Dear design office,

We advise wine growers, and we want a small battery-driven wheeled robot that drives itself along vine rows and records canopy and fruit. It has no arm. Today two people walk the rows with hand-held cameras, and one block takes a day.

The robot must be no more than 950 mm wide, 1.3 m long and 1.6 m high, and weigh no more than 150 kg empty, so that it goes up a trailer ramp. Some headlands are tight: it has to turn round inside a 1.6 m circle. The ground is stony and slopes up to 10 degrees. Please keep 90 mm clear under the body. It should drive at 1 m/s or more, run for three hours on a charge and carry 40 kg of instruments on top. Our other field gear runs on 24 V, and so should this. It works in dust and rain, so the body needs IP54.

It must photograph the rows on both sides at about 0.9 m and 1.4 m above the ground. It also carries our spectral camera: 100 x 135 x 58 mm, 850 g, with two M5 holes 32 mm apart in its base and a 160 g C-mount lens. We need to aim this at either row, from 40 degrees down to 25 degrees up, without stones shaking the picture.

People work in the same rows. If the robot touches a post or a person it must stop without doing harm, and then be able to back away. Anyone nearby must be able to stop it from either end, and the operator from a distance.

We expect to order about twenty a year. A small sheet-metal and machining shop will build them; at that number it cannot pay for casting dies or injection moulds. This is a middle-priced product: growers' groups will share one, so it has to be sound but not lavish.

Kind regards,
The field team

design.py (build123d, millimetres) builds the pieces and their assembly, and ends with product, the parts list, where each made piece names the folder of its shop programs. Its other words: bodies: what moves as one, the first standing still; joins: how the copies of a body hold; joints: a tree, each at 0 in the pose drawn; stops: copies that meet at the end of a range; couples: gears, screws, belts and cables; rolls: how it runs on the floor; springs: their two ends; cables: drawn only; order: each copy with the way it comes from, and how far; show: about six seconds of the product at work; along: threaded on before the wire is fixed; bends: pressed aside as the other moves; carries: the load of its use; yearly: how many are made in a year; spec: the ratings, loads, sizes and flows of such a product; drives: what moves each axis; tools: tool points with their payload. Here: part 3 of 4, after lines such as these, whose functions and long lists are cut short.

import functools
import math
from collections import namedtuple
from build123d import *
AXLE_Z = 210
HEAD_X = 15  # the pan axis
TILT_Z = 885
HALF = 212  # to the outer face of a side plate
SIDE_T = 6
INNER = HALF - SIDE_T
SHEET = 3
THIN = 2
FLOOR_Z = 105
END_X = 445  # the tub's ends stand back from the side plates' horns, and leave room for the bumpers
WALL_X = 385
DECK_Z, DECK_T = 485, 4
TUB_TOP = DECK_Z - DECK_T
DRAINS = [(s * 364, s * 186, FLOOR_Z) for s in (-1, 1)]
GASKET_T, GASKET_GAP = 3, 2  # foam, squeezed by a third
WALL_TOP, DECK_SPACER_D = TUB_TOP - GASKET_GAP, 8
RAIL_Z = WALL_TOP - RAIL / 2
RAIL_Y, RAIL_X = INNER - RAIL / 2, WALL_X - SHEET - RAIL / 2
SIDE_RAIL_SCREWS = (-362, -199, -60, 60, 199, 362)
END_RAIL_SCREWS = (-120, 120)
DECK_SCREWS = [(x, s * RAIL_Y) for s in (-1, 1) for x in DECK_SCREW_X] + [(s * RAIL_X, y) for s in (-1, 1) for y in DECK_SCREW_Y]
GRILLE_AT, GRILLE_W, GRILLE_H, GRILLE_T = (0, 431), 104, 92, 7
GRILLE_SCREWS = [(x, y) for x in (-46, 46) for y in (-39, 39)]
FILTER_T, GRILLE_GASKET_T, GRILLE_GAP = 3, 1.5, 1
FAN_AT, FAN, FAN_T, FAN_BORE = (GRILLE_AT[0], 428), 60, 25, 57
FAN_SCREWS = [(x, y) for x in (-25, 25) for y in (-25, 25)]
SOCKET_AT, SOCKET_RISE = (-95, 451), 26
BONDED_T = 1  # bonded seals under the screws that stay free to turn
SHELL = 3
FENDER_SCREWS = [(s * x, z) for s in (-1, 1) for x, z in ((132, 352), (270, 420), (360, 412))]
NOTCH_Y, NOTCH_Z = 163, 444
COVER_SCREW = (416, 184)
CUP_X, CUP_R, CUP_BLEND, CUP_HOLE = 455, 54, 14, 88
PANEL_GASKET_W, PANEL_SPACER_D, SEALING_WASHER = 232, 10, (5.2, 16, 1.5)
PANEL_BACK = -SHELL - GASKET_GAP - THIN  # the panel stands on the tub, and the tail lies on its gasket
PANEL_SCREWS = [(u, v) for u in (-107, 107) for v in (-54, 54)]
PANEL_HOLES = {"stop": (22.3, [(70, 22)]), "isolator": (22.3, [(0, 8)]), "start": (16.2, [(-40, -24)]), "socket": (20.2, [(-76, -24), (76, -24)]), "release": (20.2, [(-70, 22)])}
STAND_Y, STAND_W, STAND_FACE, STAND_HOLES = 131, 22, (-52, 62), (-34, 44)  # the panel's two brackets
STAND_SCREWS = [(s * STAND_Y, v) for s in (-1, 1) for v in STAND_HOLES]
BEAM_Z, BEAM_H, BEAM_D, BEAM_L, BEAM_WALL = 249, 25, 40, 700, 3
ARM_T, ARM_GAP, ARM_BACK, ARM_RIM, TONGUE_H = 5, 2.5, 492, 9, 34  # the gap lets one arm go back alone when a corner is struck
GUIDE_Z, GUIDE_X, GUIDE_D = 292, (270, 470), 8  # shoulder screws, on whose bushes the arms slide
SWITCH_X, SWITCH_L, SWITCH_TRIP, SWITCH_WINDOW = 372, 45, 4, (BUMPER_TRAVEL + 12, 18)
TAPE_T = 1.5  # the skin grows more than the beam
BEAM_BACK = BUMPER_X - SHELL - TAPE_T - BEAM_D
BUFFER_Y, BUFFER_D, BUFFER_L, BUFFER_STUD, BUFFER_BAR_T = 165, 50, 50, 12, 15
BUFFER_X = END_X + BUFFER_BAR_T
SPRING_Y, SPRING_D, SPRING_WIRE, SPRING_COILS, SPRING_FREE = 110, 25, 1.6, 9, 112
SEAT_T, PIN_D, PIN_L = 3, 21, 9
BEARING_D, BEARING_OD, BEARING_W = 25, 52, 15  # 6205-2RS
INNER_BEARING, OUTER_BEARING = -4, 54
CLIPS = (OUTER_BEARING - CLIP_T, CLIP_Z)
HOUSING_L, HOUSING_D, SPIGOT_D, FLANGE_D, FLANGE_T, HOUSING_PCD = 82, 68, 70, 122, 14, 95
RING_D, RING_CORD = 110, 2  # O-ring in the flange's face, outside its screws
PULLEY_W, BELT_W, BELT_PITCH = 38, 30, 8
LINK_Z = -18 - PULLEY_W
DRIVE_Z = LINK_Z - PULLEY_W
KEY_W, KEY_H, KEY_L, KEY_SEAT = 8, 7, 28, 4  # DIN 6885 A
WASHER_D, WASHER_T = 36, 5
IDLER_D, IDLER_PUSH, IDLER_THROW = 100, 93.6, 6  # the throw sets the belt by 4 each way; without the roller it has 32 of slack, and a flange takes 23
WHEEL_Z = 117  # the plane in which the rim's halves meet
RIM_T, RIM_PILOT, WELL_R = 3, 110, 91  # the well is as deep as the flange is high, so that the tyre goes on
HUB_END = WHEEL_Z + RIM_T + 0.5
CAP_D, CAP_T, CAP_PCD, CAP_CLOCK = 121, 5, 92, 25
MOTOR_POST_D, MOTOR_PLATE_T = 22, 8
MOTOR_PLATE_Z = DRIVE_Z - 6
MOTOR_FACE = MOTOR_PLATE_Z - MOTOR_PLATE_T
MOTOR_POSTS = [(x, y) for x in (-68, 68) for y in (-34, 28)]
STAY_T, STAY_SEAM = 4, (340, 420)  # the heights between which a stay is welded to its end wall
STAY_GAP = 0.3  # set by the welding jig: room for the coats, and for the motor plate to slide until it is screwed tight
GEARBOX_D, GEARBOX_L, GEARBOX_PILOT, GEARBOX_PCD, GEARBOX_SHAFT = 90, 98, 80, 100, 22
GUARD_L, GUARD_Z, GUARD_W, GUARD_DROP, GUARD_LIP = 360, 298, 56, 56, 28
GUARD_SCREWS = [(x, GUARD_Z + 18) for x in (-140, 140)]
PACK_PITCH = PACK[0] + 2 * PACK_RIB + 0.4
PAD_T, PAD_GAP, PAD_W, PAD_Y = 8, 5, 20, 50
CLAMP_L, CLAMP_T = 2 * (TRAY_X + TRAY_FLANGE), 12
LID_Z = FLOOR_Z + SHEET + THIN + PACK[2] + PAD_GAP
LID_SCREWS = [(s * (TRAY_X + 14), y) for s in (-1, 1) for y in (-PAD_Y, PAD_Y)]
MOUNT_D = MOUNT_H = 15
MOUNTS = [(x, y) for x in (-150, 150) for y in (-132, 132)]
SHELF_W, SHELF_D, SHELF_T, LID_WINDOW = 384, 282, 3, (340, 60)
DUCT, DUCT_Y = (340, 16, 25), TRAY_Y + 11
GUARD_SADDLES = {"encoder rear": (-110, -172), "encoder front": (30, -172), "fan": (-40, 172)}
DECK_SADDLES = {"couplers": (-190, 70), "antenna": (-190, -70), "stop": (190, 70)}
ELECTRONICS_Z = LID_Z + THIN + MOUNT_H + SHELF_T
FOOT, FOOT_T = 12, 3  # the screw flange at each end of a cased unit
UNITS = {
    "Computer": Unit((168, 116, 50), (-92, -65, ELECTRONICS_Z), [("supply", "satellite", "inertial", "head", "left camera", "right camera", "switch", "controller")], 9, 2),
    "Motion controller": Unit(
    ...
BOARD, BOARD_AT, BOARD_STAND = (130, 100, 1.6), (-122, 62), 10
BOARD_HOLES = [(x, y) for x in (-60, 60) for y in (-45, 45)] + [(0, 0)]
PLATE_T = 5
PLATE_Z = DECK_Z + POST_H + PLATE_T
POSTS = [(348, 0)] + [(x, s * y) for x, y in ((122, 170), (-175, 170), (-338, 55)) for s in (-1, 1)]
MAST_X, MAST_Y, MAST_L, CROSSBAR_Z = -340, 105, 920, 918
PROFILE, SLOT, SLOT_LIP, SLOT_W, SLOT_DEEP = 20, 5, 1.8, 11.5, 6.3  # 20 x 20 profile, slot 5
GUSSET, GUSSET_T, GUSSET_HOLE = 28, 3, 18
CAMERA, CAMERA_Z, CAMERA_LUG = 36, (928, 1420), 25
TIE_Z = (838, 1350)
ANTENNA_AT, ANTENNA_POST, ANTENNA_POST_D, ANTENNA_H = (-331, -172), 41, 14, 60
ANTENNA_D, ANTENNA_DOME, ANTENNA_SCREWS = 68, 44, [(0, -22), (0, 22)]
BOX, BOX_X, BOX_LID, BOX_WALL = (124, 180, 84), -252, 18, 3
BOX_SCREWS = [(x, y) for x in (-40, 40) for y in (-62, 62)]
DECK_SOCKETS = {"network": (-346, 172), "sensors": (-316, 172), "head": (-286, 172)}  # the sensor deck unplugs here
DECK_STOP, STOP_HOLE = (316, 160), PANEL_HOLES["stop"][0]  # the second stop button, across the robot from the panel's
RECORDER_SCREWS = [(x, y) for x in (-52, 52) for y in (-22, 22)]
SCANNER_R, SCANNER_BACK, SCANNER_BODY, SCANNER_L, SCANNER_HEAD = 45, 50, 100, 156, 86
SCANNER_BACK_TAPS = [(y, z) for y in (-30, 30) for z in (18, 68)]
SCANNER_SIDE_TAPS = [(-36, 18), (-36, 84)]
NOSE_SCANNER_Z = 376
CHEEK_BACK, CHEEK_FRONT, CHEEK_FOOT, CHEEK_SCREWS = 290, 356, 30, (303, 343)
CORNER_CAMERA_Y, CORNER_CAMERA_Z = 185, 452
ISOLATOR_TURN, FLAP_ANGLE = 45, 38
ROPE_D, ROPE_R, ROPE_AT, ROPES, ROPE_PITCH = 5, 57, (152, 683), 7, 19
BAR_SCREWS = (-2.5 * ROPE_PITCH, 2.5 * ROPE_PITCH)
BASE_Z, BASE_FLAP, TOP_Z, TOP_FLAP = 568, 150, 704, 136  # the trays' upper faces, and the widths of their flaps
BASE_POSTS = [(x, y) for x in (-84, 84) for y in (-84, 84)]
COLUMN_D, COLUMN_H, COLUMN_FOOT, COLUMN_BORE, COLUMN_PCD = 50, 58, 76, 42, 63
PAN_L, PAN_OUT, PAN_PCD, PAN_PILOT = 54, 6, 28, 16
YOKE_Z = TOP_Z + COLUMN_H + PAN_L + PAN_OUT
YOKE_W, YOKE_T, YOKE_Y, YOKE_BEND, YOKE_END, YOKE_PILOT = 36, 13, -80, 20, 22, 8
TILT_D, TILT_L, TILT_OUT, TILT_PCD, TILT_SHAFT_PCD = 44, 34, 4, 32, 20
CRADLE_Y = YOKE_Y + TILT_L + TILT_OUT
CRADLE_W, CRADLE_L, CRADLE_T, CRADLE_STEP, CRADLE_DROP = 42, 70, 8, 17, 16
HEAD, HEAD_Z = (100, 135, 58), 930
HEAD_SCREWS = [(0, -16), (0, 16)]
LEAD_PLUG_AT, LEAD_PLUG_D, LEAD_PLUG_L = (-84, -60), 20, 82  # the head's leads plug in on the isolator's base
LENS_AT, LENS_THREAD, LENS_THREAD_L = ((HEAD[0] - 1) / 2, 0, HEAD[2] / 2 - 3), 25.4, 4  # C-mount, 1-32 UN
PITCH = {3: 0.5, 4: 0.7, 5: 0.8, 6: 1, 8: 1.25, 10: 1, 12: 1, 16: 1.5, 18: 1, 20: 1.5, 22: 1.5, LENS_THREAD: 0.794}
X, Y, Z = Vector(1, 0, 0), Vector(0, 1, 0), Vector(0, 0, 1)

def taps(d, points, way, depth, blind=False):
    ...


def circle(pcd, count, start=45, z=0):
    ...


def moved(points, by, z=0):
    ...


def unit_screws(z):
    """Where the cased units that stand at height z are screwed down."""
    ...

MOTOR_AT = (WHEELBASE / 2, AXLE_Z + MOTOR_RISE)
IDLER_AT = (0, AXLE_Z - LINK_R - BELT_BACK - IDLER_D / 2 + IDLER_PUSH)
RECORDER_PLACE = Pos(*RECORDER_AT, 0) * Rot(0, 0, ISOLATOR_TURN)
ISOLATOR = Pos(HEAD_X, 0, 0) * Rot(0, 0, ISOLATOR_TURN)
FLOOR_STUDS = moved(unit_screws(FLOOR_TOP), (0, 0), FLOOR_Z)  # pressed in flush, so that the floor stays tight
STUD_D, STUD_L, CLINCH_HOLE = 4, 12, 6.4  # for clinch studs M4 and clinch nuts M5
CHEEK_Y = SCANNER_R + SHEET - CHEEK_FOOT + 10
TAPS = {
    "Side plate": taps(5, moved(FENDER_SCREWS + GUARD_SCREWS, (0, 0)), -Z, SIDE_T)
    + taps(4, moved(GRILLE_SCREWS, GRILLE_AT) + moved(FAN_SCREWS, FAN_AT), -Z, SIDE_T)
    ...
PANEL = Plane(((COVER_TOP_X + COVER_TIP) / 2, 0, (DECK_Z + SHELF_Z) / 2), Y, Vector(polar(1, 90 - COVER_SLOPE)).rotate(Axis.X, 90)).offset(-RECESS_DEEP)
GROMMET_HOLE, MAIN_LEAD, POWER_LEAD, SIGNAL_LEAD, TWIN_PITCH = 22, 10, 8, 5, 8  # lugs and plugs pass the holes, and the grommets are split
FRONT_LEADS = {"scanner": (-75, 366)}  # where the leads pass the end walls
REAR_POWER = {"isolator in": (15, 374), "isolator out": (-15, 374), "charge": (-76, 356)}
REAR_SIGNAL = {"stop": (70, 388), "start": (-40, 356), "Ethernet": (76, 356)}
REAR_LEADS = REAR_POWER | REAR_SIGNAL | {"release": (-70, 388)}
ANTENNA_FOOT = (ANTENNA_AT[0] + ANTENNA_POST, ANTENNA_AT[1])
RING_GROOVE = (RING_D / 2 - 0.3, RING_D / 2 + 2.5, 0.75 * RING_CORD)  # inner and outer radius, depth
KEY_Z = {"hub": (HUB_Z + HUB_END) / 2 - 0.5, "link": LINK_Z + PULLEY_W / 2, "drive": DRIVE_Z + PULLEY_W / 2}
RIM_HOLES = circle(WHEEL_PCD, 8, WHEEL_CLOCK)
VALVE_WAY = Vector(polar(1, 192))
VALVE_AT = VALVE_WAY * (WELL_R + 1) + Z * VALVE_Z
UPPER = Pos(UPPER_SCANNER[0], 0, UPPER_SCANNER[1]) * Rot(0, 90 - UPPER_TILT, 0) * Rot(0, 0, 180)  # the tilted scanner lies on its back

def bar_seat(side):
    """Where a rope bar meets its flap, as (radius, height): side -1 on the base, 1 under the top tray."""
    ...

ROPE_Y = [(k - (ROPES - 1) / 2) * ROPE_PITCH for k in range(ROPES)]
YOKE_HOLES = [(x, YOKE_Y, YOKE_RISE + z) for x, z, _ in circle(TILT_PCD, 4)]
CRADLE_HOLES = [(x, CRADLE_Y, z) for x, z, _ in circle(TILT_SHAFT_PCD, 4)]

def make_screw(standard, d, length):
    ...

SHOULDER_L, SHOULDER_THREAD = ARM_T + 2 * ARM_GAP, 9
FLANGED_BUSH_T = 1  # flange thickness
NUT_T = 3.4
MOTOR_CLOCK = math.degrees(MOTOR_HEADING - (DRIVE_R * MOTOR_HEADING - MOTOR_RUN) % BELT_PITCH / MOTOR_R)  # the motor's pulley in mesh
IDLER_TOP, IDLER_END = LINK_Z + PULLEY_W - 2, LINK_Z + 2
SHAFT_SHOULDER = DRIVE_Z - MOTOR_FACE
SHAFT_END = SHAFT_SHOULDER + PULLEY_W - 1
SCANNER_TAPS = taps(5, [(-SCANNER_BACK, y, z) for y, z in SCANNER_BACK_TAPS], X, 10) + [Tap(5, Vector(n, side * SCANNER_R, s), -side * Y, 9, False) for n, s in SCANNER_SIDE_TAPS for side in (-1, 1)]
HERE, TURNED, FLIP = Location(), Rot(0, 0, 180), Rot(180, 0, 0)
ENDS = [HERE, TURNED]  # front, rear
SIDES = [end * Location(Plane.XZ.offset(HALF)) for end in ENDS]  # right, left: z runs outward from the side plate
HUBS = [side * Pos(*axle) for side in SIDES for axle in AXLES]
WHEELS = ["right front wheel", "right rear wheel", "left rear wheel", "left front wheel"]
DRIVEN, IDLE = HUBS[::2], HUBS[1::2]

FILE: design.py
MOTORS = [side * Pos(*MOTOR_AT, MOTOR_FACE) for side in SIDES]
OUTPUTS = [motor * Rot(0, 0, MOTOR_CLOCK) for motor in MOTORS]
PANEL_AT = TURNED * Location(PANEL)
PANEL_SEAT, PANEL_FACE = (PANEL_AT * Pos(0, 0, PANEL_BACK + z) for z in (0, THIN))
MAST_AT = [Pos(MAST_X, s * MAST_Y, 0) for s in (-1, 1)]
FLAPS = [ISOLATOR * Rot(0, 0, 90 * k) for k in range(4)]
NOSE_SCANNER = Pos(CUP_X, 0, NOSE_SCANNER_Z)
BOX_AT = Pos(BOX_X, 0, PLATE_Z)
RECORDER_ON = Pos(0, 0, PLATE_Z) * RECORDER_PLACE
ANTENNA_ON = Pos(*ANTENNA_AT, DECK_Z + ANTENNA_H)
PAN_AT, YOKE_AT, TILT_AT = (Pos(HEAD_X, 0, z) for z in (TOP_Z + COLUMN_H, YOKE_Z, TILT_Z))
HEAD_AT = Pos(HEAD_X, 0, HEAD_Z)
LEAD_PLUG = [ISOLATOR * Pos(*LEAD_PLUG_AT, BASE_Z)]
BOARD_ON = Pos(*BOARD_AT, ELECTRONICS_Z + BOARD_STAND)


def at(frames, points=((0, 0, 0),), way=Z, across=None):
    """In each frame, a place at each point, with its z along way."""
    frames = [frames] if isinstance(frames, Location) else frames
    across = across or (Y if abs(way.X) > 0.9 else X - way * way.X)
    return [frame * Location(Plane(Vector(p), across, way)) for frame in frames for p in points]


def lifted(points, z):
    return moved(points, (0, 0), z)


def keys(hub, kind):
    return at(hub, [(0, BEARING_D / 2 - KEY_SEAT, KEY_Z[kind])], Y, Z)


MAST_CAMERAS = [place for s, mast in zip((-1, 1), MAST_AT) for place in at(mast, [(0, s * PROFILE / 2, z) for z in CAMERA_Z], s * Y, -s * X)]
FOOT_GUSSETS = at(MAST_AT, [(PROFILE / 2, 0, PLATE_Z)])
BAR_GUSSETS = [at(mast, [(0, -s * PROFILE / 2, CROSSBAR_Z + PROFILE / 2)], Z, -s * Y)[0] for s, mast in zip((-1, 1), MAST_AT)]
CORNER_CAMERAS = at(HERE, [(WALL_X, s * CORNER_CAMERA_Y, CORNER_CAMERA_Z) for s in (-1, 1)], X)
BARS = [flap * Pos(bar_seat(side).X, 0, bar_seat(side).Y) * Rot(0, -FLAP_ANGLE, 0) * (FLIP if side > 0 else HERE) for side in (-1, 1) for flap in FLAPS]
FENDER_WASHERS = at(SIDES, lifted(FENDER_SCREWS, SHELL))
COVER_WASHERS = at(ENDS, [(COVER_SCREW[0], s * COVER_SCREW[1], NOTCH_Z) for s in (-1, 1)])
PANEL_WASHERS = at(PANEL_AT, PANEL_SCREWS)
GUIDES = [place for end in ENDS for s in (-1, 1) for place in at(end, [(x, s * HALF, GUIDE_Z) for x in GUIDE_X], s * Y)]
FANS = at(SIDES[0], [(*FAN_AT, -SIDE_T - FAN_T)]) + at(SIDES[1], [(*FAN_AT, -SIDE_T)], -Z, -X)  # each blows toward its struts: in on the right, out on the left
GUARD_AT = at(UPPER, [(-SCANNER_BACK - SHEET, 0, 0)], X, Z)[0]
STOPS, ISOLATORS, STARTS, SOCKETS, RELEASES = (at(PANEL_FACE, points) for _, points in PANEL_HOLES.values())
STOPS += at(HERE, [(*DECK_STOP, DECK_Z)])
SADDLES = {name: Pos(*p, GUARD_Z + THIN) for name, p in GUARD_SADDLES.items()} | {name: Pos(*p, TUB_TOP) * FLIP for name, p in DECK_SADDLES.items()}

AT = {
    # tub
    "Floor pan": [HERE],
    "Side plate": SIDES,
    "Front wall": [HERE],
    "Rear wall": [TURNED],
    "Cover bracket": at(ENDS, [(WALL_X, s * COVER_SCREW[1], NOTCH_Z - SHELL) for s in (-1, 1)]),
    "Battery tray": [Pos(0, 0, FLOOR_Z + SHEET)],
    "Panel bracket": at(TURNED, [(0, s * STAND_Y, 0) for s in (-1, 1)]),
    "Buffer bar": at(ENDS, [(END_X, 0, BEAM_Z)]),
    "Drain": at(HERE, DRAINS),
    "Clinch nut": at(HERE, lifted(LID_SCREWS, LID_Z - THIN), -Z) + at(ENDS, [(COVER_SCREW[0], s * COVER_SCREW[1], NOTCH_Z - SHELL - SHEET) for s in (-1, 1)], -Z),
    "Floor stud": at(HERE, FLOOR_STUDS),
    "Floor nut": at(HERE, lifted(FLOOR_STUDS, FLOOR_Z + SHEET + FOOT_T)),
    "Cable duct": at(HERE, [(0, s * DUCT_Y, FLOOR_Z + SHEET) for s in (-1, 1)]),
    "Cable clip": list(SADDLES.values()),
    "Side rail": at(ENDS, [(0, -RAIL_Y, RAIL_Z)]),
    "End rail": at(ENDS, [(RAIL_X, 0, RAIL_Z)], Z, Y),
    "Deck gasket": [Pos(0, 0, TUB_TOP - (GASKET_T + GASKET_GAP) / 2)],
    "Deck": [Pos(0, 0, TUB_TOP)],
    "Deck spacer": at(HERE, lifted(DECK_SCREWS, WALL_TOP)),
    "Deck gland": [Pos(*ANTENNA_AT, DECK_Z)],
    "Deck socket": at(HERE, lifted(DECK_SOCKETS.values(), DECK_Z)),
    "Twin grommet": at(TURNED, [(WALL_X, *REAR_LEADS["release"])], X),
    "Power grommet": at(TURNED, [(WALL_X, *p) for p in REAR_POWER.values()], X),
    "Signal grommet": at(TURNED, [(WALL_X, *p) for p in REAR_SIGNAL.values()], X) + at(HERE, [(WALL_X, *FRONT_LEADS["scanner"])], X) + [Pos(HEAD_X, 0, TOP_Z)],
    "Grille": at(SIDES, [GRILLE_AT]),
    "Grille gasket": at(SIDES, [(*GRILLE_AT, (GRILLE_GAP - GRILLE_GASKET_T) / 2)]),
    "Filter": at(SIDES, [(*GRILLE_AT, -0.4)]),
    "Fan": FANS,
    "Fan rotor": FANS,
    "Service socket": at(SIDES, [SOCKET_AT]),
    # shell and bumpers
    "Fender": [end * Pos(0, HALF, AXLE_Z) for end in ENDS[::-1]],
    "Sealing washer": FENDER_WASHERS + COVER_WASHERS + PANEL_WASHERS,
    "Nose": [HERE],
    "Tail": [TURNED],
    "Tail gasket": at(TURNED, [(WALL_X, 0, 0)], X),
    "Bumper skin": ENDS,
    "Bumper beam": at(ENDS, [(BEAM_BACK + BEAM_D / 2, 0, BEAM_Z)]),
    "Tube plug": [place for end in ENDS for s in (-1, 1) for place in at(end, [(BEAM_BACK + BEAM_D / 2, s * BEAM_L / 2, BEAM_Z)], s * Y)],
    "Bumper tape": at(ENDS, [(BEAM_BACK + BEAM_D + TAPE_T / 2, 0, BEAM_Z)]),
    "Bumper arm": at(ENDS, [(0, -HALF - ARM_GAP, 0), (0, HALF + ARM_GAP + ARM_T, 0)], -Y),
    "Spring guide": [place for x, way in ((BUFFER_X, X), (BEAM_BACK, -X)) for place in at(ENDS, [(x, s * SPRING_Y, BEAM_Z) for s in (-1, 1)], way)],
    "Bumper spring": at(ENDS, [(BUFFER_X + SEAT_T, s * SPRING_Y, BEAM_Z) for s in (-1, 1)], X),
    "Buffer": at(ENDS, [(BUFFER_X, s * BUFFER_Y, BEAM_Z) for s in (-1, 1)], X),
    "Guide bush": at(GUIDES, [(0, 0, SHOULDER_L - FLANGED_BUSH_T)]),
    "Shoulder screw": GUIDES,
    "Bumper switch": [at(end, [(SWITCH_X, s * HALF, GUIDE_Z)], s * Y)[0] for end in ENDS for s in (-1, 1)],
    "Switch nut": [at(end, [(SWITCH_X, s * INNER, GUIDE_Z)], -s * Y)[0] for end in ENDS for s in (-1, 1)],
    # control panel
    "Panel gasket": [PANEL_FACE * Pos(0, 0, (GASKET_GAP - GASKET_T) / 2)],
    "Control panel": [PANEL_SEAT],
    "Panel spacer": at(PANEL_FACE, PANEL_SCREWS),
    "Panel nut": at(PANEL_SEAT, lifted(STAND_SCREWS, -SHEET) + PANEL_SCREWS, -Z),
    "Stop button": STOPS,
    "Stop button head": STOPS,
    "Start button": STARTS,
    "Charging socket": SOCKETS[:1],
    "Ethernet socket": SOCKETS[1:],
    "Isolator switch": ISOLATORS,
    "Brake release": RELEASES,
    "Lock nut M22": ISOLATORS + at(STOPS[0], [(0, 0, -THIN)], -Z) + at(STOPS[1], [(0, 0, -DECK_T)], -Z),
    "Lock nut M20": at(SOCKETS + RELEASES, [(0, 0, -THIN)], -Z),
    "Lock nut M16": at(STARTS, [(0, 0, -THIN)], -Z) + at(LEAD_PLUG, [(0, 0, -SHEET)], -Z),
    # axles and wheels
    "Bearing housing": HUBS,
    "O-ring": at(HUBS, [(0, 0, RING_GROOVE[2] / 2)]),
    "Bearing outer ring": at(HUBS, [(0, 0, OUTER_BEARING), (0, 0, INNER_BEARING)]),
    "Bearing inner ring": at(HUBS, [(0, 0, OUTER_BEARING), (0, 0, INNER_BEARING)]),
    "Circlip": at(HUBS, [(0, 0, z) for z in CLIPS]),
    "Shaft seal": at(HUBS, [(0, 0, HOUSING_L - 0.5)], -Z),
    "Drive axle": DRIVEN,
    "Idle axle": IDLE,
    "Bearing spacer": HUBS,
    "Pulley spacer": HUBS,
    "Hub key": keys(HUBS, "hub"),
    "Link key": keys(HUBS, "link"),
    "Drive key": keys(DRIVEN, "drive"),
    "Link pulley": at(HUBS, [(0, 0, LINK_Z)]),
    "Drive pulley": at(DRIVEN, [(0, 0, DRIVE_Z)]),
    "Axle washer": [hub * Pos(0, 0, z) for hub, z in zip(HUBS, 2 * (DRIVE_Z, LINK_Z))] + at(OUTPUTS, [(0, 0, SHAFT_SHOULDER + PULLEY_W)], -Z),
    "Hub": at(HUBS, across=Y),
    "Inner rim": at(HUBS, [(0, 0, WHEEL_Z)], -Z),
    "Outer rim": at(HUBS, [(0, 0, WHEEL_Z)]),
    "Tyre": at(HUBS, [(0, 0, WHEEL_Z)]),

    "Valve": at(HUBS, [VALVE_AT + Z * WHEEL_Z], -VALVE_WAY, Z),
    "Hub cap": at(HUBS, [(0, 0, HUB_END)]),
    # drives
    "Motor post": at(SIDES, moved(MOTOR_POSTS, MOTOR_AT, MOTOR_PLATE_Z)),
    "Motor plate": MOTORS,
    "Motor stay": at(SIDES, [(0, 0, MOTOR_FACE - STAY_GAP)]),
    "Slot washer": at(MOTORS, MOTOR_POSTS[:2] + lifted(MOTOR_POSTS[2:], -STAY_GAP - STAY_T), -Z),
    "Gearbox": MOTORS,
    "Motor": MOTORS,
    "Motor rotor": MOTORS,
    "Brake": MOTORS,
    "Encoder": MOTORS,
    "Gearbox shaft": OUTPUTS,
    "Motor pulley": at(OUTPUTS, [(0, 0, SHAFT_SHOULDER)]),
    "Link belt": at(SIDES, [(0, AXLE_Z, LINK_Z + PULLEY_W / 2)]),
    "Drive belt": at(DRIVEN, [(0, 0, DRIVE_Z + PULLEY_W / 2)]),
    "Idler stud": at(SIDES, [IDLER_AT]),
    "Idler seal": at(SIDES, [(IDLER_THROW, IDLER_AT[1])]),
    "Idler roller": at(SIDES, [(*IDLER_AT, IDLER_END)]),
    "Belt guard": SIDES,
    # batteries and electronics
    "Battery": at(HERE, [(k * PACK_PITCH, 0, FLOOR_Z + SHEET + THIN) for k in (-1, 0, 1)]),
    "Battery pad": at(HERE, [(0, s * PAD_Y, LID_Z - PAD_T) for s in (-1, 1)]),
    "Battery lid": [Pos(0, 0, LID_Z)],
    "Battery bar": at(HERE, [(0, s * PAD_Y, LID_Z + THIN) for s in (-1, 1)]),
    "Rubber mount": at(HERE, lifted(MOUNTS, LID_Z + THIN)),
    "Electronics tray": [Pos(0, 0, ELECTRONICS_Z - SHELF_T)],
    "Board spacer": at(HERE, moved(BOARD_HOLES, BOARD_AT, ELECTRONICS_Z)),
    "Power board": [BOARD_ON],
    **{name: [Pos(*unit.place)] for name, unit in UNITS.items()},
    # sensors
    "Corner camera": CORNER_CAMERAS,
    "Corner camera lens": at(CORNER_CAMERAS, [(0, 15, 0)]),
    "Camera nut": at(CORNER_CAMERAS, [(0, 0, -SHEET)], -Z),
    "Scanner": [NOSE_SCANNER, UPPER],
    "Scanner window": [NOSE_SCANNER, UPPER],
    "Scanner spacer": at(HERE, [(WALL_X, y, NOSE_SCANNER_Z + z) for y, z in SCANNER_BACK_TAPS], X),
    "Scanner seal": at(HERE, [(WALL_X - SHEET, y, NOSE_SCANNER_Z + z) for y, z in SCANNER_BACK_TAPS], -X),
    "Left cheek": [HERE],
    "Right cheek": [HERE],
    "Scanner guard": [GUARD_AT],
    "Deck post": at(HERE, lifted(POSTS, DECK_Z)),
    "Sensor plate": [Pos(0, 0, PLATE_Z - PLATE_T)],
    "Antenna post": [Pos(*ANTENNA_FOOT, DECK_Z)],
    "Antenna plate": [ANTENNA_ON],
    "Antenna": [ANTENNA_ON * Pos(0, 0, PLATE_T)],
    "Junction box": [BOX_AT],
    "Junction box lid": [BOX_AT],
    "Socket strip": [BOX_AT * end for end in ENDS[::-1]],
    "Recorder": [RECORDER_ON],
    "Mast": at(MAST_AT, [(0, 0, PLATE_Z)]),
    "Crossbar": at(HERE, [(MAST_X, 0, CROSSBAR_Z)], Y),
    "Gusset": FOOT_GUSSETS + BAR_GUSSETS,
    "Mast nut": [
        place
        for k in (0, 1)
        for place in at([FOOT_GUSSETS[k], BAR_GUSSETS[k]], [(-SLOT_LIP, 0, GUSSET_HOLE)], X, Z) + at(MAST_CAMERAS[2 * k : 2 * k + 2], [(0, -CAMERA_LUG, -SLOT_LIP)], Z, Y)
    ],
    "Crossbar nut": at(BAR_GUSSETS, [(GUSSET_HOLE, 0, -SLOT_LIP)]),
    "Mast camera": MAST_CAMERAS,
    "Cable tie": at(MAST_AT, [(0, 0, z) for z in TIE_Z]),
    # isolator and head
    "Isolator post": at(ISOLATOR, lifted(BASE_POSTS, PLATE_Z)),
    "Isolator base": [ISOLATOR * Pos(0, 0, BASE_Z)],
    "Isolator top": [ISOLATOR * Pos(0, 0, TOP_Z)],
    "Rope bar": BARS,
    "Wire rope": [flap * Pos(ROPE_AT[0], y, ROPE_AT[1]) * Rot(0, -FLAP_ANGLE, 0) for flap in FLAPS for y in ROPE_Y],
    "Column": [Pos(HEAD_X, 0, TOP_Z)],
    "Pan actuator": [PAN_AT],
    "Pan output": [YOKE_AT],
    "Yoke": [YOKE_AT],
    "Tilt actuator": at(TILT_AT, [(0, YOKE_Y, 0)], Y),
    "Tilt output": at(TILT_AT, [(0, CRADLE_Y, 0)], Y),
    "Cradle": [TILT_AT],
    "Spectral camera": [HEAD_AT],
    "Camera lens": at(HEAD_AT, [LENS_AT], X),
    "Lead plug": LEAD_PLUG,
}

SCREWS = {  # standard, size, length, places
    "Rail screw": ("ISO7380", 5, 16, at(SIDES, [(x, RAIL_Z) for x in SIDE_RAIL_SCREWS]) + at(ENDS, [(WALL_X, y, RAIL_Z) for y in END_RAIL_SCREWS], X)),
    "Deck screw": ("ISO7380", 5, 14, at(HERE, lifted(DECK_SCREWS, DECK_Z))),
    "Grille screw": ("ISO7380", 4, 12, at(SIDES, moved(GRILLE_SCREWS, GRILLE_AT, GRILLE_T))),
    "Fan screw": ("ISO4762", 4, 30, at(SIDES, moved(FAN_SCREWS, FAN_AT, -SIDE_T - FAN_T), -Z)),
    "Fender screw": ("ISO7380", 5, 10, at(FENDER_WASHERS, [(0, 0, SEALING_WASHER[2])])),
    "Cover screw": ("ISO7380", 5, 10, at(COVER_WASHERS, [(0, 0, SEALING_WASHER[2])])),
    "Spring guide screw": ("ISO7380", 5, 16, at(AT["Spring guide"], [(0, 0, PIN_L)])),  # only 2 N m in the beam's wall: the spring keeps the guide on its seat
    "Panel screw": ("ISO7380", 5, 12, at(PANEL_WASHERS, [(0, 0, SEALING_WASHER[2])])),
    "Panel bracket screw": ("ISO7380", 5, 10, at(PANEL_FACE, STAND_SCREWS)),
    "Housing screw": ("ISO4762", 8, 20, at(HUBS, circle(HOUSING_PCD, 4, z=-SIDE_T), -Z)),
    "Pulley screw": ("ISO7380", 8, 20, at(AT["Axle washer"], [(0, 0, -WASHER_T)], -Z)),
    "Wheel bolt": ("ISO4017", 8, 20, at(HUBS, lifted(RIM_HOLES[::2], WHEEL_Z + RIM_T))),
    "Cap screw": ("ISO7380", 6, 16, at(HUBS, circle(CAP_PCD, 3, CAP_CLOCK, HUB_END + CAP_T))),
    "Axle screw": ("ISO7380", 8, 20, at(HUBS, [(0, 0, HUB_END + CAP_T)])),
    "Motor post screw": ("ISO4017", 8, 20, at(SIDES, moved(MOTOR_POSTS, MOTOR_AT))),  # 22 N m: they keep the posts seated against the belt's pull
    "Motor plate screw": ("ISO4762", 8, 25, at(AT["Slot washer"], [(0, 0, 1.6)])),
    "Gearbox screw": ("ISO7380", 6, 20, at(MOTORS, circle(GEARBOX_PCD, 4, z=MOTOR_PLATE_T))),
    "Idler screw": ("ISO4017", 8, 16, at(AT["Idler seal"], [(0, 0, BONDED_T)])),
    "Guard screw": ("ISO7380", 5, 8, at(SIDES, lifted(GUARD_SCREWS, -SIDE_T - THIN), -Z)),
    "Lid screw": ("ISO7380", 5, 20, at(HERE, lifted(LID_SCREWS, LID_Z + THIN + CLAMP_T))),
    "Lower mount screw": ("ISO7380", 4, 6, at(HERE, lifted(MOUNTS, LID_Z), -Z)),
    "Upper mount screw": ("ISO7380", 4, 8, at(HERE, lifted(MOUNTS, ELECTRONICS_Z))),
    "Tray unit screw": ("ISO7380", 4, 8, at(HERE, lifted(unit_screws(ELECTRONICS_Z), ELECTRONICS_Z + FOOT_T))),
    "Board screw": ("ISO4762", 3, 16, at(BOARD_ON, lifted(BOARD_HOLES, BOARD[2]))),
    "Nose scanner screw": ("ISO4762", 5, 30, at(AT["Scanner seal"], [(0, 0, BONDED_T)])),
    "Cheek screw": ("ISO7380", 5, 8, at(HERE, [(x, s * CHEEK_Y, PLATE_Z + SHEET) for s in (-1, 1) for x in CHEEK_SCREWS])),
    "Scanner side screw": ("ISO7380", 5, 10, [place for side in (-1, 1) for place in at(UPPER, [(n, side * (SCANNER_R + SHEET), s) for n, s in SCANNER_SIDE_TAPS], side * Y)]),
    "Scanner guard screw": ("ISO7380", 5, 10, at(GUARD_AT, [(z, y) for y, z in SCANNER_BACK_TAPS], -Z)),
    "Lower post screw": ("ISO7380", 6, 16, at(HERE, lifted(POSTS + [ANTENNA_FOOT], TUB_TOP), -Z)),
    "Upper post screw": ("ISO7380", 6, 16, at(HERE, lifted(POSTS, PLATE_Z))),
    "Antenna plate screw": ("ISO7380", 6, 16, at(ANTENNA_ON, [(ANTENNA_POST, 0, PLATE_T)])),
    "Antenna screw": ("ISO7380", 4, 12, at(ANTENNA_ON, ANTENNA_SCREWS, -Z)),
    "Box screw": ("ISO7380", 4, 12, at(BOX_AT, lifted(BOX_SCREWS, -PLATE_T), -Z) + at(RECORDER_ON, lifted(RECORDER_SCREWS, -PLATE_T), -Z)),
    "Mast screw": ("ISO7380", 5, 16, at(MAST_AT, [(0, 0, PLATE_Z - PLATE_T)], -Z)),
    "Gusset screw": ("ISO7380", 4, 8, [place for g in AT["Gusset"] for place in at(g, [(GUSSET_HOLE, 0, GUSSET_T)]) + at(g, [(GUSSET_T, 0, GUSSET_HOLE)], X)]),
    "Mast camera screw": ("ISO7380", 4, 8, at(MAST_CAMERAS, [(0, -CAMERA_LUG, GUSSET_T)])),
    "Isolator post screw": ("ISO7380", 6, 16, at(ISOLATOR, lifted(BASE_POSTS, PLATE_Z - PLATE_T), -Z)),
    "Isolator screw": ("ISO7380", 6, 12, at(ISOLATOR, lifted(BASE_POSTS, BASE_Z))),
    "Rope bar screw": ("ISO7380", 4, 12, at(BARS, [(0, y, -SHEET) for y in BAR_SCREWS], -Z)),
    "Column screw": ("ISO7380", 4, 10, at(AT["Column"], circle(COLUMN_PCD, 4, z=-SHEET), -Z)),
    "Pan screw": ("ISO4762", 4, 14, at(PAN_AT, circle(PAN_PCD, 4, z=-7), -Z)),
    "Yoke screw": ("ISO7380", 4, 20, at(YOKE_AT, circle(PAN_PCD, 4, z=YOKE_T))),
    "Tilt screw": ("ISO7380", 4, 20, at(YOKE_AT, [(x, y - YOKE_T, z) for x, y, z in YOKE_HOLES], -Y)),
    "Cradle screw": ("ISO4762", 3, 14, at(TILT_AT, [(x, y + CRADLE_T, z) for x, y, z in CRADLE_HOLES], Y)),
    "Head screw": ("ISO4762", 5, 35, at(TILT_AT, lifted(HEAD_SCREWS, CRADLE_STEP), -Z)),
}
AT |= {name: screw[3] for name, screw in SCREWS.items()}
PATCHED = ("Deck screw", "Lid screw", "Upper mount screw", "Panel screw", "Grille screw", "Fan screw", "Fender screw", "Cover screw", "Board screw", "Antenna screw", "Box screw", "Mast camera screw", "Motor post screw")
LOCKS = {name: ", thread lock" for name in (*SCREWS, "Shoulder screw")}  # it also seals the threads that go through the tub
LOCKS |= {name: ", nylon patch" for name in PATCHED}  # a patch all round: on what is opened for service, and in or beside plastics, which thread lock would craze
TITLE = {name: name + LOCKS.get(name, "") for name in AT}


def placed(name, piece=None):
    piece = piece or make_screw(*SCREWS[name][:3])
    return [place * piece for place in AT[name]]


# ================================================================ the product
def threads(holes, male=False):
    return [{"male": male, "d": h.d, "pitch": PITCH[h.d], "from": list(h.at), "to": list(h.at + h.way * h.depth)} for h in holes]


def made(name, material, finish, **more):
    tapped = {"threads": threads(TAPS[name])} if name in TAPS else {}
    return {name: {"folder": name.lower().replace(" ", "_"), "material": material, "finish": finish, **tapped, **more}}


def bought(name, what, material, finish, grams, female=(), male=(), **more):
    listed = threads(female) + threads(male, True)
    return {TITLE[name]: {"bought": what, "material": material, "finish": finish, "grams": grams, **({"threads": listed} if listed else {}), **more}}


def bore(d, depth, z=0, way=Z):
    return taps(d, [(0, 0, z)], way, depth)


AL_SHEET, AL, AL_HARD, AL_PROFILE, STAINLESS = "aluminium 5052-H32", "aluminium 6061-T6", "aluminium 7075-T6", "aluminium 6063-T6", "stainless steel 304"
WHITE, WHITE_PAINT, BLACK, BLACK_PAINT, SILVER = "#f2f1f6 plastic", "#ecebf0 paint", "#161619 plastic", "#1b1b20 paint", "aluminium"
GEARMOTOR = "servo gearmotor 24 V 750 W, 2.4 N m at 3000 rpm, planetary gearbox 25:1 with taper rollers for 4 kN radial, spring brake 2 N m with release lever and microswitch, encoder 2048 lines"
PAN_UNIT = "sealed rotary actuator 50 mm, 24 V 20 W, 100:1, 4 N m, with output bearing and absolute encoder"
TILT_UNIT = "sealed worm gear actuator 44 mm, 24 V 20 W, self-locking, 4 N m, with output bearing and absolute encoder"
SCANNER = "laser scanner 270 degrees, 20 m, 24 V 8 W, IP67"
STOP_BUTTON = "emergency stop button, latching mushroom head, for a 22 hole, 2 NC, 6 A, IP65"
JUNCTION = "junction box IP66 with sensor hub and 24 V, 12 V and 5 V outputs, 24 V 5 W"
CORNER = "board camera in a sealed case, 5 V 1 W"
FAN_UNIT = "axial fan 60 x 60 x 25, 24 V 2 W, 38 m3/h"
TENSIONER = "belt tension roller 100 x 34 on an eccentric stud, with sealed ball bearings"

PIECES = {}
for name in ("Floor pan", "Side plate", "Front wall", "Rear wall", "Cover bracket", "Panel bracket", "Battery tray", "Deck", "Bumper arm"):
    PIECES |= made(name, AL_SHEET, WHITE_PAINT)
for name in ("Battery lid", "Electronics tray", "Belt guard", "Control panel", "Left cheek", "Right cheek", "Scanner guard", "Antenna plate", "Isolator base", "Isolator top"):
    PIECES |= made(name, AL_SHEET, SILVER)
for name in ("Side rail", "End rail", "Spring guide", "Bearing housing", "Motor post", "Motor plate", "Deck post", "Isolator post", "Antenna post", "Sensor plate", "Rope bar", "Hub cap", "Battery bar"):
    PIECES |= made(name, AL, SILVER)
for name in ("Fender", "Nose", "Tail", "Bumper skin"):
    PIECES |= made(name, "ASA", WHITE)
for name in ("Column", "Yoke", "Cradle"):
    PIECES |= made(name, AL, BLACK_PAINT)
for name in ("Bearing spacer", "Pulley spacer", "Axle washer"):
    PIECES |= made(name, "stainless steel 303", "stainless steel")
for piece in (
    made("Bumper beam", AL_PROFILE, WHITE_PAINT),
    made("Buffer bar", AL, WHITE_PAINT),
    made("Bumper spring", STAINLESS, "stainless steel"),
    made("Mast", AL_PROFILE, SILVER),
    made("Crossbar", AL_PROFILE, SILVER),
    made("Drive axle", "alloy steel 42CrMo4", "zinc steel"),
    made("Idle axle", "alloy steel 42CrMo4", "zinc steel"),
    made("Hub", AL_HARD, SILVER),
    made("Outer rim", AL_SHEET, "polished aluminium"),
    made("Inner rim", AL_SHEET, "polished aluminium"),
    made("Grille", "PA12", WHITE_PAINT),
    made("Filter", "foam", "dark grey foam"),
    made("Deck gasket", "foam", "black foam"),
    made("Panel gasket", "foam", "black foam"),
    made("Tail gasket", "foam", "black foam"),
    made("Grille gasket", "foam", "black foam"),
    made("Battery pad", "foam", "black foam"),
    made("Power board", "FR4", "green plastic"),
    made("Motor stay", AL_SHEET, WHITE_PAINT),
    {TITLE[name]: {"bought": f"{standard} M{d}x{length}", "material": "stainless steel A2", "finish": "stainless steel"} for name, (standard, d, length, _) in SCREWS.items()},
    {"Clinch nut": {"bought": "CLINCH M5"}, "Panel nut": {"bought": "CLINCH M5"}, "Slot washer": {"bought": "ISO7089 M8"}, "O-ring": {"bought": f"ORING {RING_D}x{RING_CORD}"}},
    {"Floor stud": {"bought": f"STUD M{STUD_D}x{STUD_L}"}, "Floor nut": {"bought": "ISO10511 M4"}},
    {"Bearing outer ring": {"bought": "BEARING 6205"}, "Bearing inner ring": {"bought": "BEARING 6205"}},  # 6205-2RS, without balls and seals
    bought("Panel spacer", "aluminium spacer 10 x 5.3 x 2", AL, SILVER, 0.3),
    bought("Deck spacer", "aluminium spacer 8 x 5.3 x 2", AL, SILVER, 0.15),
    bought("Drain", "drain and breather plug M10 x 1 with a sintered disc, IP55", STAINLESS, "stainless steel", 6, male=bore(10, SHEET)),
    bought("Guide bush", "flanged plain bush 8 x 10 x 10, flange 15, plastic", "filled pa6 with solid lubricant", "dark grey plastic", 0.55),
    bought("Buffer", "cellular stop buffer 50 x 50 on a steel plate, stud M8 x 12", "polyurethane foam", "#c9b27a foam", 85, male=bore(8, BUFFER_STUD, way=-Z)),
    bought("Cable duct", "self-adhesive cable duct 16 x 25 with snap lid, cut to 340", "PVC", "light grey plastic", 38),
    bought("Cable clip", "self-adhesive latching cable clip, foot 25 x 25, opening 20 x 7", "PA6", "light grey plastic", 2),
    bought("Shoulder screw", "shoulder screw 8 x 10, M6, ISO 7379, stainless", STAINLESS, "stainless steel", 11, male=bore(6, SHOULDER_THREAD, way=-Z)),
    bought("Sealing washer", "sealing washer 5.2 x 16 x 1.5, hard EPDM bonded to stainless", "rubber EPDM", "black rubber", 0.9),
    bought("Idler seal", "bonded seal M8, 8.7 x 14 x 1, nitrile", STAINLESS, "stainless steel", 0.55),  # ring and lip as one
    bought("Scanner seal", "bonded seal M5, 5.7 x 9 x 1, nitrile", STAINLESS, "stainless steel", 0.2),  # ring and lip as one
    bought("Circlip", "bore circlip DIN 472, for a 52 bore", "spring steel", "blackened steel", 9, flexible=True),
    bought("Shaft seal", "rotary shaft seal 35 x 52 x 7, type AS, nbr", "rubber NBR", "black rubber", 18),
    *[bought(f"{kind} key", "parallel key DIN6885 A 8 x 7 x 28, steel C45", "steel C45", "steel", 11) for kind in ("Hub", "Link", "Drive")],
    bought("Link pulley", "timing pulley HTD 8M, 56 teeth, 30 mm belt, bore 25, keyway", AL_HARD, SILVER, 800),
    bought("Drive pulley", "timing pulley HTD 8M, 56 teeth, 30 mm belt, bore 25, keyway, no flanges", AL_HARD, SILVER, 770),
    bought("Motor pulley", "timing pulley HTD 8M, 28 teeth, 30 mm belt, bore 22, keyway", AL_HARD, SILVER, 325),
    bought("Link belt", "timing belt 8M, 8 mm pitch, 30 wide, endless, 1600 long, 200 teeth, high-torque grade, carbon cords", "rubber", "black rubber", 233, flexible=True),
    bought("Drive belt", "timing belt 8M, 8 mm pitch, 30 wide, endless, 640 long, 80 teeth, high-torque grade, carbon cords", "rubber", "black rubber", 92, flexible=True),
    bought("Idler stud", TENSIONER, "steel", "zinc steel", 150, taps(8, [(IDLER_THROW, 0, -SIDE_T)], -Z, 12)),
    bought("Idler roller", TENSIONER, "aluminium and steel", SILVER, 400),
    bought("Gearbox", GEARMOTOR, "steel", "grey paint", 2900, taps(6, circle(GEARBOX_PCD, 4), -Z, 14)),
    bought("Motor", GEARMOTOR, "steel and copper", BLACK_PAINT, 2650),
    bought("Motor rotor", GEARMOTOR, "steel", "steel", 1450),
    bought("Brake", GEARMOTOR, "steel", "zinc steel", 700),
    bought("Encoder", GEARMOTOR, "PA6", BLACK, 80),
    bought("Gearbox shaft", GEARMOTOR, "steel", "steel", 240, bore(8, 19, SHAFT_END, -Z)),
    bought("Tyre", "pneumatic tyre 16.5 x 6.50-9, tubeless, 4 ply, 1.5 bar, 180 kg", "rubber NR", "#211e1f rubber", 2900),
    bought("Valve", "snap-in tyre valve for an 8.8 hole", "rubber EPDM", "black rubber", 6),
    bought("Battery", "battery pack NiMH 24 V 20 Ah, with fuse, thermistor, protection and a sunk handle", "steel and ABS", "#2c4a7a plastic", 8000),
    bought("Rubber mount", "rubber buffer mount 15 x 15 M4, two tapped holes", "rubber NR", "black rubber", 7, bore(4, 5.5) + bore(4, 5.5, MOUNT_H, -Z)),
    bought("Board spacer", "aluminium spacer 6 x 3.2 x 10", AL, SILVER, 0.6),
    bought("Scanner spacer", "aluminium spacer 12 x 5.3 x 20", AL, SILVER, 5),
    bought("Computer", "fanless computer 12 V 45 W", "aluminium", BLACK_PAINT, 1100),
    bought("Motion controller", "motion and safety controller, CAN 500 kbit/s, 24 V 3 W, with 24 V inputs and a brake output", "aluminium", "#2f5d8a paint", 230),
    bought("Safety relay", "two-channel safety relay 24 V 3 W, force-guided contacts 6 A, monitored start and feedback loop, ISO 13849 category 3", "PA6", "yellow plastic", 240),
    bought("Network switch", "Ethernet switch, 4 ports with 24 V over Ethernet, 24 V 3 W", "steel", "dark grey paint", 180),
    bought("Converter 12 V", "dc converter 24 V to 12 V, 10 A", "aluminium", SILVER, 170),
    bought("Pan-tilt controller", "two-axis servo controller 24 V, 2 x 3 A, inputs for absolute encoders, USB", "aluminium", BLACK_PAINT, 150),
    bought("Inertial unit", "inertial measuring unit, USB, 5 V 0.5 W", "aluminium", "orange paint", 55),
    bought("Satellite receiver", "satellite receiver, RTK, USB, 5 V 1 W, feeds an active antenna", "aluminium", SILVER, 40),
    bought("Radio receiver", "radio receiver 2.4 GHz, 24 V 1 W, with two stop contacts that open when the link is lost, and a paired hand transmitter with a latching stop button", "aluminium", BLACK_PAINT, 55),
    bought("Motor driver", "two-channel motor driver 24 V, 2 x 80 A peak, CAN, encoder inputs, safe torque off, separate logic supply, IP65", "aluminium", BLACK_PAINT, 560),
    bought("Contactor", "contactor 150 A, coil 24 V 4 W, with mirror contact, precharge resistor and a 15 A tap on a self-resetting breaker, IP65", "PBT", "#d8d2bd plastic", 420),
    bought("Battery controller", "battery controller 24 V for three NiMH packs, each with its own switch, 5 A charger and thermistor input; electronic fuse 150 A, two fan outputs, CAN, IP65", "aluminium", "#a3261f paint", 580),
    bought("Fan", FAN_UNIT, "PBT", BLACK, 35),
    bought("Fan rotor", FAN_UNIT, "PBT", "dark grey plastic", 22),
    bought("Service socket", "sealed socket M16 x 1.5 for a hand controller, with cap", "PA6", "#4a4a4e plastic", 22, male=bore(16, SIDE_T + 2, way=-Z)),
    bought("Deck gland", "nylon cable gland M16 x 1.5 for a tapped hole, IP68", "PA6", "#e6e6e2 plastic", 8, male=bore(16, 8, way=-Z)),
    bought("Deck socket", "bulkhead coupler M12 to M12, each coded differently, body M16 x 1.5 with O-ring, IP67", "nickel-plated brass", "nickel", 28, male=bore(16, 8, way=-Z)),
    *[
        bought(f"{kind} grommet", f"split sealing grommet for a {GROMMET_HOLE} hole in 3 sheet, {lead} cable, IP66", "rubber EPDM", "black rubber", 4)
        for kind, lead in (("Power", MAIN_LEAD), ("Signal", SIGNAL_LEAD), ("Twin", f"2 x {SIGNAL_LEAD}"))
    ],
    bought("Tube plug", "ribbed end plug for tube 40 x 25 x 3", "TPE", BLACK, 7),
    bought("Bumper tape", "double-sided acrylic foam tape 24 x 1.5, cut to 700", "foam", "grey foam", 12),
    bought("Bumper switch", "inductive switch M12 x 1, flush, 24 V, three-wire, closed while it sees metal, 6 mm range on all metals, IP67", STAINLESS, "stainless steel", 25, male=bore(12, SWITCH_L - 10, way=-Z)),
    bought("Switch nut", "hex lock nut M12x1", "nickel-plated brass", "nickel", 2, bore(12, 3)),
    bought("Stop button", STOP_BUTTON, "PA6", "yellow plastic", 40, male=bore(22, 12, way=-Z)),
    bought("Stop button head", STOP_BUTTON, "PA6", "red plastic", 14),
    bought("Start button", "sealed push button 16 mm, momentary, 3 A, IP67, with potted lead", "PA6", "blue plastic", 14, male=bore(16, 12, way=-Z)),
    bought("Charging socket", "sealed charging socket M20, 36 V 20 A, with cap", "PA6", BLACK, 30, male=bore(20, 12, way=-Z)),
    bought("Ethernet socket", "sealed Ethernet socket M20, with cap", "PA6", BLACK, 25, male=bore(20, 12, way=-Z)),
    bought("Isolator switch", "battery isolator switch 24 V 200 A, sealed to IP67, with boots on its studs", "PA6", "red plastic", 160, male=bore(22, 14)),
    bought("Brake release", "twist-lock pull handle M20 for two Bowden cables, 15 mm stroke, sealed", "PA6 and steel", BLACK, 70, male=bore(20, 12, way=-Z)),
    bought("Lock nut M22", "hex lock nut M22x1.5", "PA6", "grey plastic", 2, bore(22, 4)),
    bought("Lock nut M20", "hex lock nut M20x1.5", "PA6", "grey plastic", 2, bore(20, 4)),
    bought("Lock nut M16", "hex lock nut M16x1.5", "PA6", "grey plastic", 1, bore(16, 4)),
    bought("Corner camera", CORNER, "aluminium", SILVER, 45, taps(18, [(0, 15, 14)], -Z, 6), bore(12, 12, way=-Z)),
    bought("Corner camera lens", CORNER, "aluminium", "#2a2a2e plastic", 6, male=bore(18, 5, 9)),
    bought("Camera nut", "hex lock nut M12x1", "nickel-plated brass", "nickel", 2, bore(12, 3)),
    bought("Scanner", SCANNER, "aluminium", "#eee9e0 paint", 900, SCANNER_TAPS),
    bought("Scanner window", SCANNER, "PC", BLACK, 200),
    bought("Antenna", "satellite and radio antenna, active, 5 V 0.2 W, IP67", "ASA", "#22242b plastic", 140, taps(4, ANTENNA_SCREWS, Z, 8)),
    bought("Junction box", JUNCTION, "PC", "#d9d9d4 plastic", 480, taps(4, BOX_SCREWS, Z, 8)),
    bought("Junction box lid", JUNCTION, "PC", "#e2e2de plastic", 130),
    bought("Socket strip", JUNCTION, "PA6", "#303036 plastic", 30),
    bought("Recorder", "image recorder 12 V 12 W, IP65", "aluminium", BLACK_PAINT, 520, taps(4, RECORDER_SCREWS, Z, 8)),
    bought("Mast camera", "colour camera in a sealed case, 5 V 1 W", "ASA", BLACK, 35),
    bought("Gusset", "angle bracket 20 x 28 x 28 for profile", "aluminium", SILVER, 12),
    *[bought(name, "T-slot nut for profile, slot 5, M4, steel", "mild steel", "zinc steel", 2, bore(4, NUT_T + 0.6, 0.6, -Z)) for name in ("Mast nut", "Crossbar nut")],
    bought("Cable tie", "cable tie 4 x 100, UV proof", "PA6", BLACK, 0.5, flexible=True),
    bought("Wire rope", "wire rope 7 x 19, 5 mm, stainless, cut to 235", "stainless steel 316", "#d6d6d8 stainless steel", 23),
    bought("Pan actuator", PAN_UNIT, "aluminium", BLACK_PAINT, 300, taps(4, circle(PAN_PCD, 4), Z, 9)),
    bought("Pan output", PAN_UNIT, "aluminium", BLACK_PAINT, 55, taps(4, circle(PAN_PCD, 4), -Z, 9)),
    bought("Tilt actuator", TILT_UNIT, "aluminium", "#2c2d35 paint", 290, taps(4, circle(TILT_PCD, 4), Z, 9)),
    bought("Tilt output", TILT_UNIT, "steel", "steel", 40, taps(3, circle(TILT_SHAFT_PCD, 4), -Z, 8)),
    bought("Spectral camera", "spectral camera, C-mount, 12 V 10 W", "aluminium", "#453f45 paint", 850, taps(5, HEAD_SCREWS, Z, 9) + taps(LENS_THREAD, [LENS_AT], -X, LENS_THREAD_L + 3)),
    bought("Camera lens", "C-mount lens with motor focus, 5 V 1 W", "aluminium and glass", BLACK_PAINT, 160, male=bore(LENS_THREAD, LENS_THREAD_L, way=-Z)),
    bought("Lead plug", "round plug with its panel socket M16 x 1.5, keyed, IP67", "PA6", "#d9d5cc plastic", 30, male=bore(16, 12, way=-Z)),
):
    PIECES |= piece


def copies(*names, share=(0, 1)):
    """The names of these pieces' copies; share (k, n) takes the k-th of n equal runs of each."""
    k, n = share
    return [f"{TITLE[name]}-{i + 1}" for name in names for i in range(k * len(AT[name]) // n, (k + 1) * len(AT[name]) // n)]


def place_of(copy):
    name, _, number = copy.rpartition("-")
    return AT[name.partition(",")[0]][int(number) - 1]


def heading(place, way):
    return [round(v, 4) + 0 for v in (place * Pos(way)).position - place.position]


def spot(place, point=(0, 0, 0)):
    return [round(v, 2) for v in (place * Pos(*point)).position]


def put(names, way=Z, travel=40, share=(0, 1)):
    """Steps that bring copies in along way, as each piece itself lies: one step for each direction."""
    ways = {}
    for copy in copies(names, share=share) if isinstance(names, str) else names:
        ways.setdefault(tuple(heading(place_of(copy), way)), []).append(copy)
    return [{"put": found, "from": list(direction), "travel": travel} for direction, found in ways.items()]


def unit(names, way, travel, share=(0, 1)):
    """The parts of one bought unit go in together."""
    found = copies(*names, share=share)
    return [{"put": found, "from": heading(place_of(found[0]), way), "travel": travel}]


def screw(*names, share=(0, 1)):
    return [step for name in names for step in put(name, Z, SCREWS[name][2] + 3, share)]


def reach_in(name, way, travel, share):
    """Down through the middle of the tub, along under the motor's mount, and onto an axle."""
    return [{"put": [copy], "path": [heading(place_of(copy), way * travel), [-spot(place_of(copy))[0], 0, 0], [0, 0, 360]]} for copy in copies(name, share=share)]


def first(names, share=(0, 1)):
    return [{"put": copies(*names, share=share)}]


def group(name, steps, way, travel):
    return [{"group": name, "steps": steps}, {"put": [f"@{name}"], "from": list(way), "travel": travel}]


def axle_copy(k):
    return f"{('Drive', 'Idle')[k % 2]} axle-{k // 2 + 1}"


def bracket(k):
    return group(f"bracket {k + 1}", first(["Cover bracket"], (k, 4)) + put("Clinch nut", Z, 10, (4 + k, 8)), heading(AT["Cover bracket"][k], X), 40)


def panel_bracket(k):
    return group(f"panel bracket {k + 1}", first(["Panel bracket"], (k, 2)) + put("Panel nut", Z, 5, (k, 4)), heading(PANEL_AT, Z), 40)


def cartridge(k):
    mine, out = (k, 4), heading(HUBS[k], Z)
    bearing = lambda n, way: unit(("Bearing outer ring", "Bearing inner ring"), way, 40, (2 * k + n, 8))
    steps = first(["Bearing housing"], mine) + put("Circlip", Z, 35, (2 * k, 8)) + bearing(0, Z) + put("Circlip", Z, 20, (2 * k + 1, 8)) + put("Shaft seal", -Z, 12, mine) + put([axle_copy(k)], Z, 190)
    steps += put("Bearing spacer", -Z, 160, mine) + unit(("Bearing outer ring", "Bearing inner ring"), -Z, 110, (2 * k + 1, 8)) + put("O-ring", -Z, 100, mine)
    return group(f"cartridge {k + 1}", steps, out, 100) + screw("Housing screw", share=mine)


def pulley_screw(k):
    return put("Axle washer", -Z, 10, (k, 6)) + screw("Pulley screw", share=(k, 6))


def drive_pulley(k):
    return reach_in("Drive pulley", -Z, PULLEY_W + 1, (k, 2)) + reach_in("Axle washer", -Z, 10, (2 * k, 6)) + reach_in("Pulley screw", Z, 23, (2 * k, 6))


def gearmotor(k):
    mine = (k, 2)
    steps = first(["Motor plate"], mine) + unit(("Gearbox", "Motor", "Motor rotor", "Brake", "Encoder", "Gearbox shaft"), -Z, 60, mine) + screw("Gearbox screw", share=mine)
    steps += put("Motor pulley", Z, 45, mine) + pulley_screw(4 + k)
    return group(f"gearmotor {k + 1}", steps, Z, 200) + put("Slot washer", Z, 10, mine) + screw("Motor plate screw", share=mine)


def wheel(k):
    mine = (k, 4)
    steps = first(["Inner rim"], mine) + put("Outer rim", Z, 20, mine) + put("Valve", -Z, 25, mine)
    steps += [{"put": copies("Tyre", share=mine), "in_place": "opened"}]  # levered over the flange with its bead in the well
    return put("Hub", Z, 45, mine) + group(f"wheel {k + 1}", steps, heading(HUBS[k], Z), 130) + screw("Wheel bolt", share=mine)


def bumper(k):
    mine = (k, 2)
    steps = first(["Bumper beam"], mine) + put("Bumper arm", -X, 60, mine) + put("Spring guide", Z, 10, (2 + k, 4)) + screw("Spring guide screw", share=(2 + k, 4))
    steps += put("Tube plug", Z, 20, mine) + put("Bumper tape", X, 10, mine) + put("Bumper skin", X, 100, mine)
    return group(f"bumper {k + 1}", steps, heading(ENDS[k], X), 300) + put("Guide bush", Z, 12, mine) + put("Shoulder screw", Z, 22, mine)


def rope_set(k):
    steps = [{"put": [f"Rope bar-{k + 1}"]}] + put("Wire rope", X, 20, (k, 4)) + put([f"Rope bar-{k + 5}"], -X, 20)
    return group(f"rope set {k + 1}", steps, heading(BARS[k], Z), 40) + screw("Rope bar screw", share=(k, 8))


def mast(k):
    mine = (k, 2)
    steps = first(["Mast"], mine) + [{"put": [nut], "from": [0, 0, 1], "travel": MAST_L} for nut in copies("Mast nut", share=mine)]
    steps += put("Mast camera", Z, 20, mine) + screw("Mast camera screw", share=mine) + [{"put": copies("Cable tie", share=mine), "in_place": "tied"}]
    return group(f"mast {k + 1}", steps, Z, 30) + screw("Mast screw", share=mine)


def each(build, count):
    return [step for k in range(count) for step in build(k)]


TRAY_UNITS = [name for name, cased in UNITS.items() if cased.place[2] == ELECTRONICS_Z]
FLOOR_UNITS = [name for name in UNITS if name not in TRAY_UNITS]
ORDER = [
    *first(["Floor pan"]), *put("Floor stud", -Z, 15), *group("battery tray", first(["Battery tray"]) + put("Clinch nut", Z, 10, (0, 2)), Z, 240),
    *put("Buffer bar", X), *put("Side plate"), *put("Front wall"), *put("Rear wall"), *put("Motor stay", -X), *each(bracket, 4), *each(panel_bracket, 2), *put("Drain", -Z, 10),
    *put("Spring guide", Z, 10, (0, 2)), *screw("Spring guide screw", share=(0, 2)), *put("Buffer", Z, 20),
    *put("Power grommet", Z, 10), *put("Twin grommet", Z, 10), *put(copies("Signal grommet")[:-1], Z, 10),
    *put("Bumper switch", -Z, 10), *put("Switch nut", Z, SWITCH_L), *each(lambda k: unit(("Corner camera", "Corner camera lens"), Z, 20, (k, 2)), 2), *put("Camera nut", Z, 15),
    *put("Scanner spacer"), *unit(("Scanner", "Scanner window"), X, 40, (0, 2)), *put("Scanner seal", Z, 10), *screw("Nose scanner screw"),
    *each(cartridge, 4), *put("Pulley spacer", -Z, 95), *put("Link key", Z, 10), *reach_in("Link pulley", -Z, 78, (0, 1)), *pulley_screw(1), *pulley_screw(3),
    # the belts are endless: a link belt goes over its flanges before the roller is in, and a drive belt hangs on the motor's pulley until the drive pulley slides into it
    {"put": copies("Link belt"), "in_place": "wound"}, *each(lambda k: unit(("Idler stud", "Idler roller"), -Z, 55, (k, 2)), 2), *put("Idler seal", Z, 10), *screw("Idler screw"), *put("Drive key", Z, 10),
    *put("Motor post", -X), *screw("Motor post screw"), *[step for name in FLOOR_UNITS for step in put(name, Z, 380)], *put("Floor nut", Z, 12), *put("Cable duct"),
    *each(gearmotor, 2), {"put": copies("Drive belt"), "in_place": "wound"}, *each(drive_pulley, 2), *put("Belt guard", Y, 245), *screw("Guard screw"), *put("Cable clip", Z, 15, (0, 2)),
    *unit(("Fan", "Fan rotor"), -Z, 20, (0, 2)), *unit(("Fan", "Fan rotor"), Z, 20, (1, 2)), *screw("Fan screw"), *put("Service socket", Z, 20),
    *put("Battery", Z, 380),
    *group("battery lid", first(["Battery lid"]) + put("Battery pad", -Z, 10) + put("Rubber mount") + screw("Lower mount screw"), Z, 270), *put("Battery bar"), *screw("Lid screw"),
    *group("electronics", first(["Electronics tray"]) + [step for name in TRAY_UNITS for step in put(name)] + screw("Tray unit screw") + put("Board spacer") + put("Power board") + screw("Board screw"), Z, 250),
    *screw("Upper mount screw"), *put("Side rail", Z, 25), *put("End rail", Z, 25), *screw("Rail screw"),
    *put("Grille gasket"), *put("Filter"), *put("Grille"), *screw("Grille screw"), *put("Bumper spring", Z, 60), *each(bumper, 2), *put("Nose", Z, 205), *put("Tail gasket", Z, 45),
    *group(
        "panel",
        first(["Control panel"]) + put("Panel nut", Z, 5, (1, 2)) + unit(("Stop button", "Stop button head"), Z, 45, (0, 2)) + put("Start button") + put("Charging socket") + put("Ethernet socket")
        + put("Brake release", Z, 45) + put("Isolator switch", -Z, 35) + put(copies("Lock nut M22")[:2], Z, 45) + put("Lock nut M20", Z, 45) + put("Lock nut M16", Z, 35, (0, 2)),
        heading(PANEL_AT, Z), 60,
    ),
    # the panel's leads are laid and connected before the tail goes on
    *screw("Panel bracket screw"), *put("Panel gasket", Z, 45), *put("Panel spacer", Z, 10), *put("Tail", PANEL.z_dir, 160),
    *put(copies("Sealing washer")[len(FENDER_WASHERS) :], Z, 10), *screw("Cover screw", "Panel screw"),
    *put("Hub key", Z, 10), *put("Fender", Y), *put(copies("Sealing washer")[: len(FENDER_WASHERS)], Z, 10), *screw("Fender screw"),

    *each(wheel, 4), *put("Hub cap"), *screw("Cap screw", "Axle screw"),
    *put("Deck gasket"), *put("Deck spacer", Z, 10),
    *group(
        "deck",
        first(["Deck"]) + put("Deck post") + put("Antenna post") + screw("Lower post screw") + put("Deck gland") + put("Deck socket") + put("Cable clip", Z, 15, (1, 2))
        + unit(("Stop button", "Stop button head"), Z, 45, (1, 2)) + put(copies("Lock nut M22")[2:], Z, 45),
        Z, 60,
    ),
    *screw("Deck screw"),
    *group("antenna", first(["Antenna plate"]) + put("Antenna") + screw("Antenna screw"), Z, 30), *screw("Antenna plate screw"),
    *group(
        "sensor plate",
        first(["Sensor plate"]) + each(mast, 2) + put(copies("Gusset")[:2], X) + screw("Gusset screw", share=(0, 2))
        + unit(("Junction box", "Junction box lid", "Socket strip"), Z, 30) + put("Recorder") + screw("Box screw") + put("Isolator post") + screw("Isolator post screw"),
        Z, 40,
    ),
    *screw("Upper post screw"), *group("crossbar", first(["Crossbar"]) + put("Crossbar nut", -X, 30), X, 30), *put(copies("Gusset")[2:], Z), *screw("Gusset screw", share=(1, 2)),
    *put("Left cheek"), *put("Right cheek"), *screw("Cheek screw"),
    *group("upper scanner", first(["Scanner", "Scanner window"], (1, 2)) + put("Scanner guard", -Z, 10) + screw("Scanner guard screw"), Z, 120), *screw("Scanner side screw"),
    *group(
        "isolator",
        first(["Isolator base"]) + put("Lead plug") + put("Lock nut M16", Z, 15, (1, 2)) + each(rope_set, 4)
        + group("pedestal", first(["Column"]) + unit(("Pan actuator", "Pan output"), Z, 15) + screw("Pan screw") + put("Isolator top", -Z, 30) + screw("Column screw") + put(copies("Signal grommet")[-1:], -Z, 40), Z, 60)
        + screw("Rope bar screw", share=(1, 2)),
        Z, 60,
    ),
    *screw("Isolator screw"),
    *group("yoke", first(["Yoke"]) + unit(("Tilt actuator", "Tilt output"), Z, 20) + screw("Tilt screw"), Z, 20), *screw("Yoke screw"),
    *group("head", first(["Cradle"]) + put("Spectral camera", Z, 20) + screw("Head screw") + put("Camera lens", Z, 10), Y, 30), *screw("Cradle screw"),
]  # fmt: skip

# The base also takes what moves a little on it: the head's pedestal on its wire ropes, the tray on its rubber mounts, the fans' rotors and the buttons' heads
BODIES = {"base": ["Floor pan-1"]}
for k, name in enumerate(WHEELS):
    BODIES[name] = [axle_copy(k)] + copies("Axle washer", "Pulley screw", share=(k, 6)) + copies(
        "Bearing inner ring", "Bearing spacer", "Pulley spacer", "Hub key", "Link key", "Link pulley", "Hub", "Inner rim", "Outer rim", "Tyre", "Valve", "Hub cap", "Wheel bolt", "Cap screw", "Axle screw", share=(k, 4)
    )
JOINTS = [{"name": name, "type": "hinge", "on": "base", "moves": name, "at": spot(hub, (0, 0, WHEEL_Z)), "axis": [0, 1, 0]} for name, hub in zip(WHEELS, HUBS)]
COUPLES, STOPS_MET, SPRINGS = [], [], []
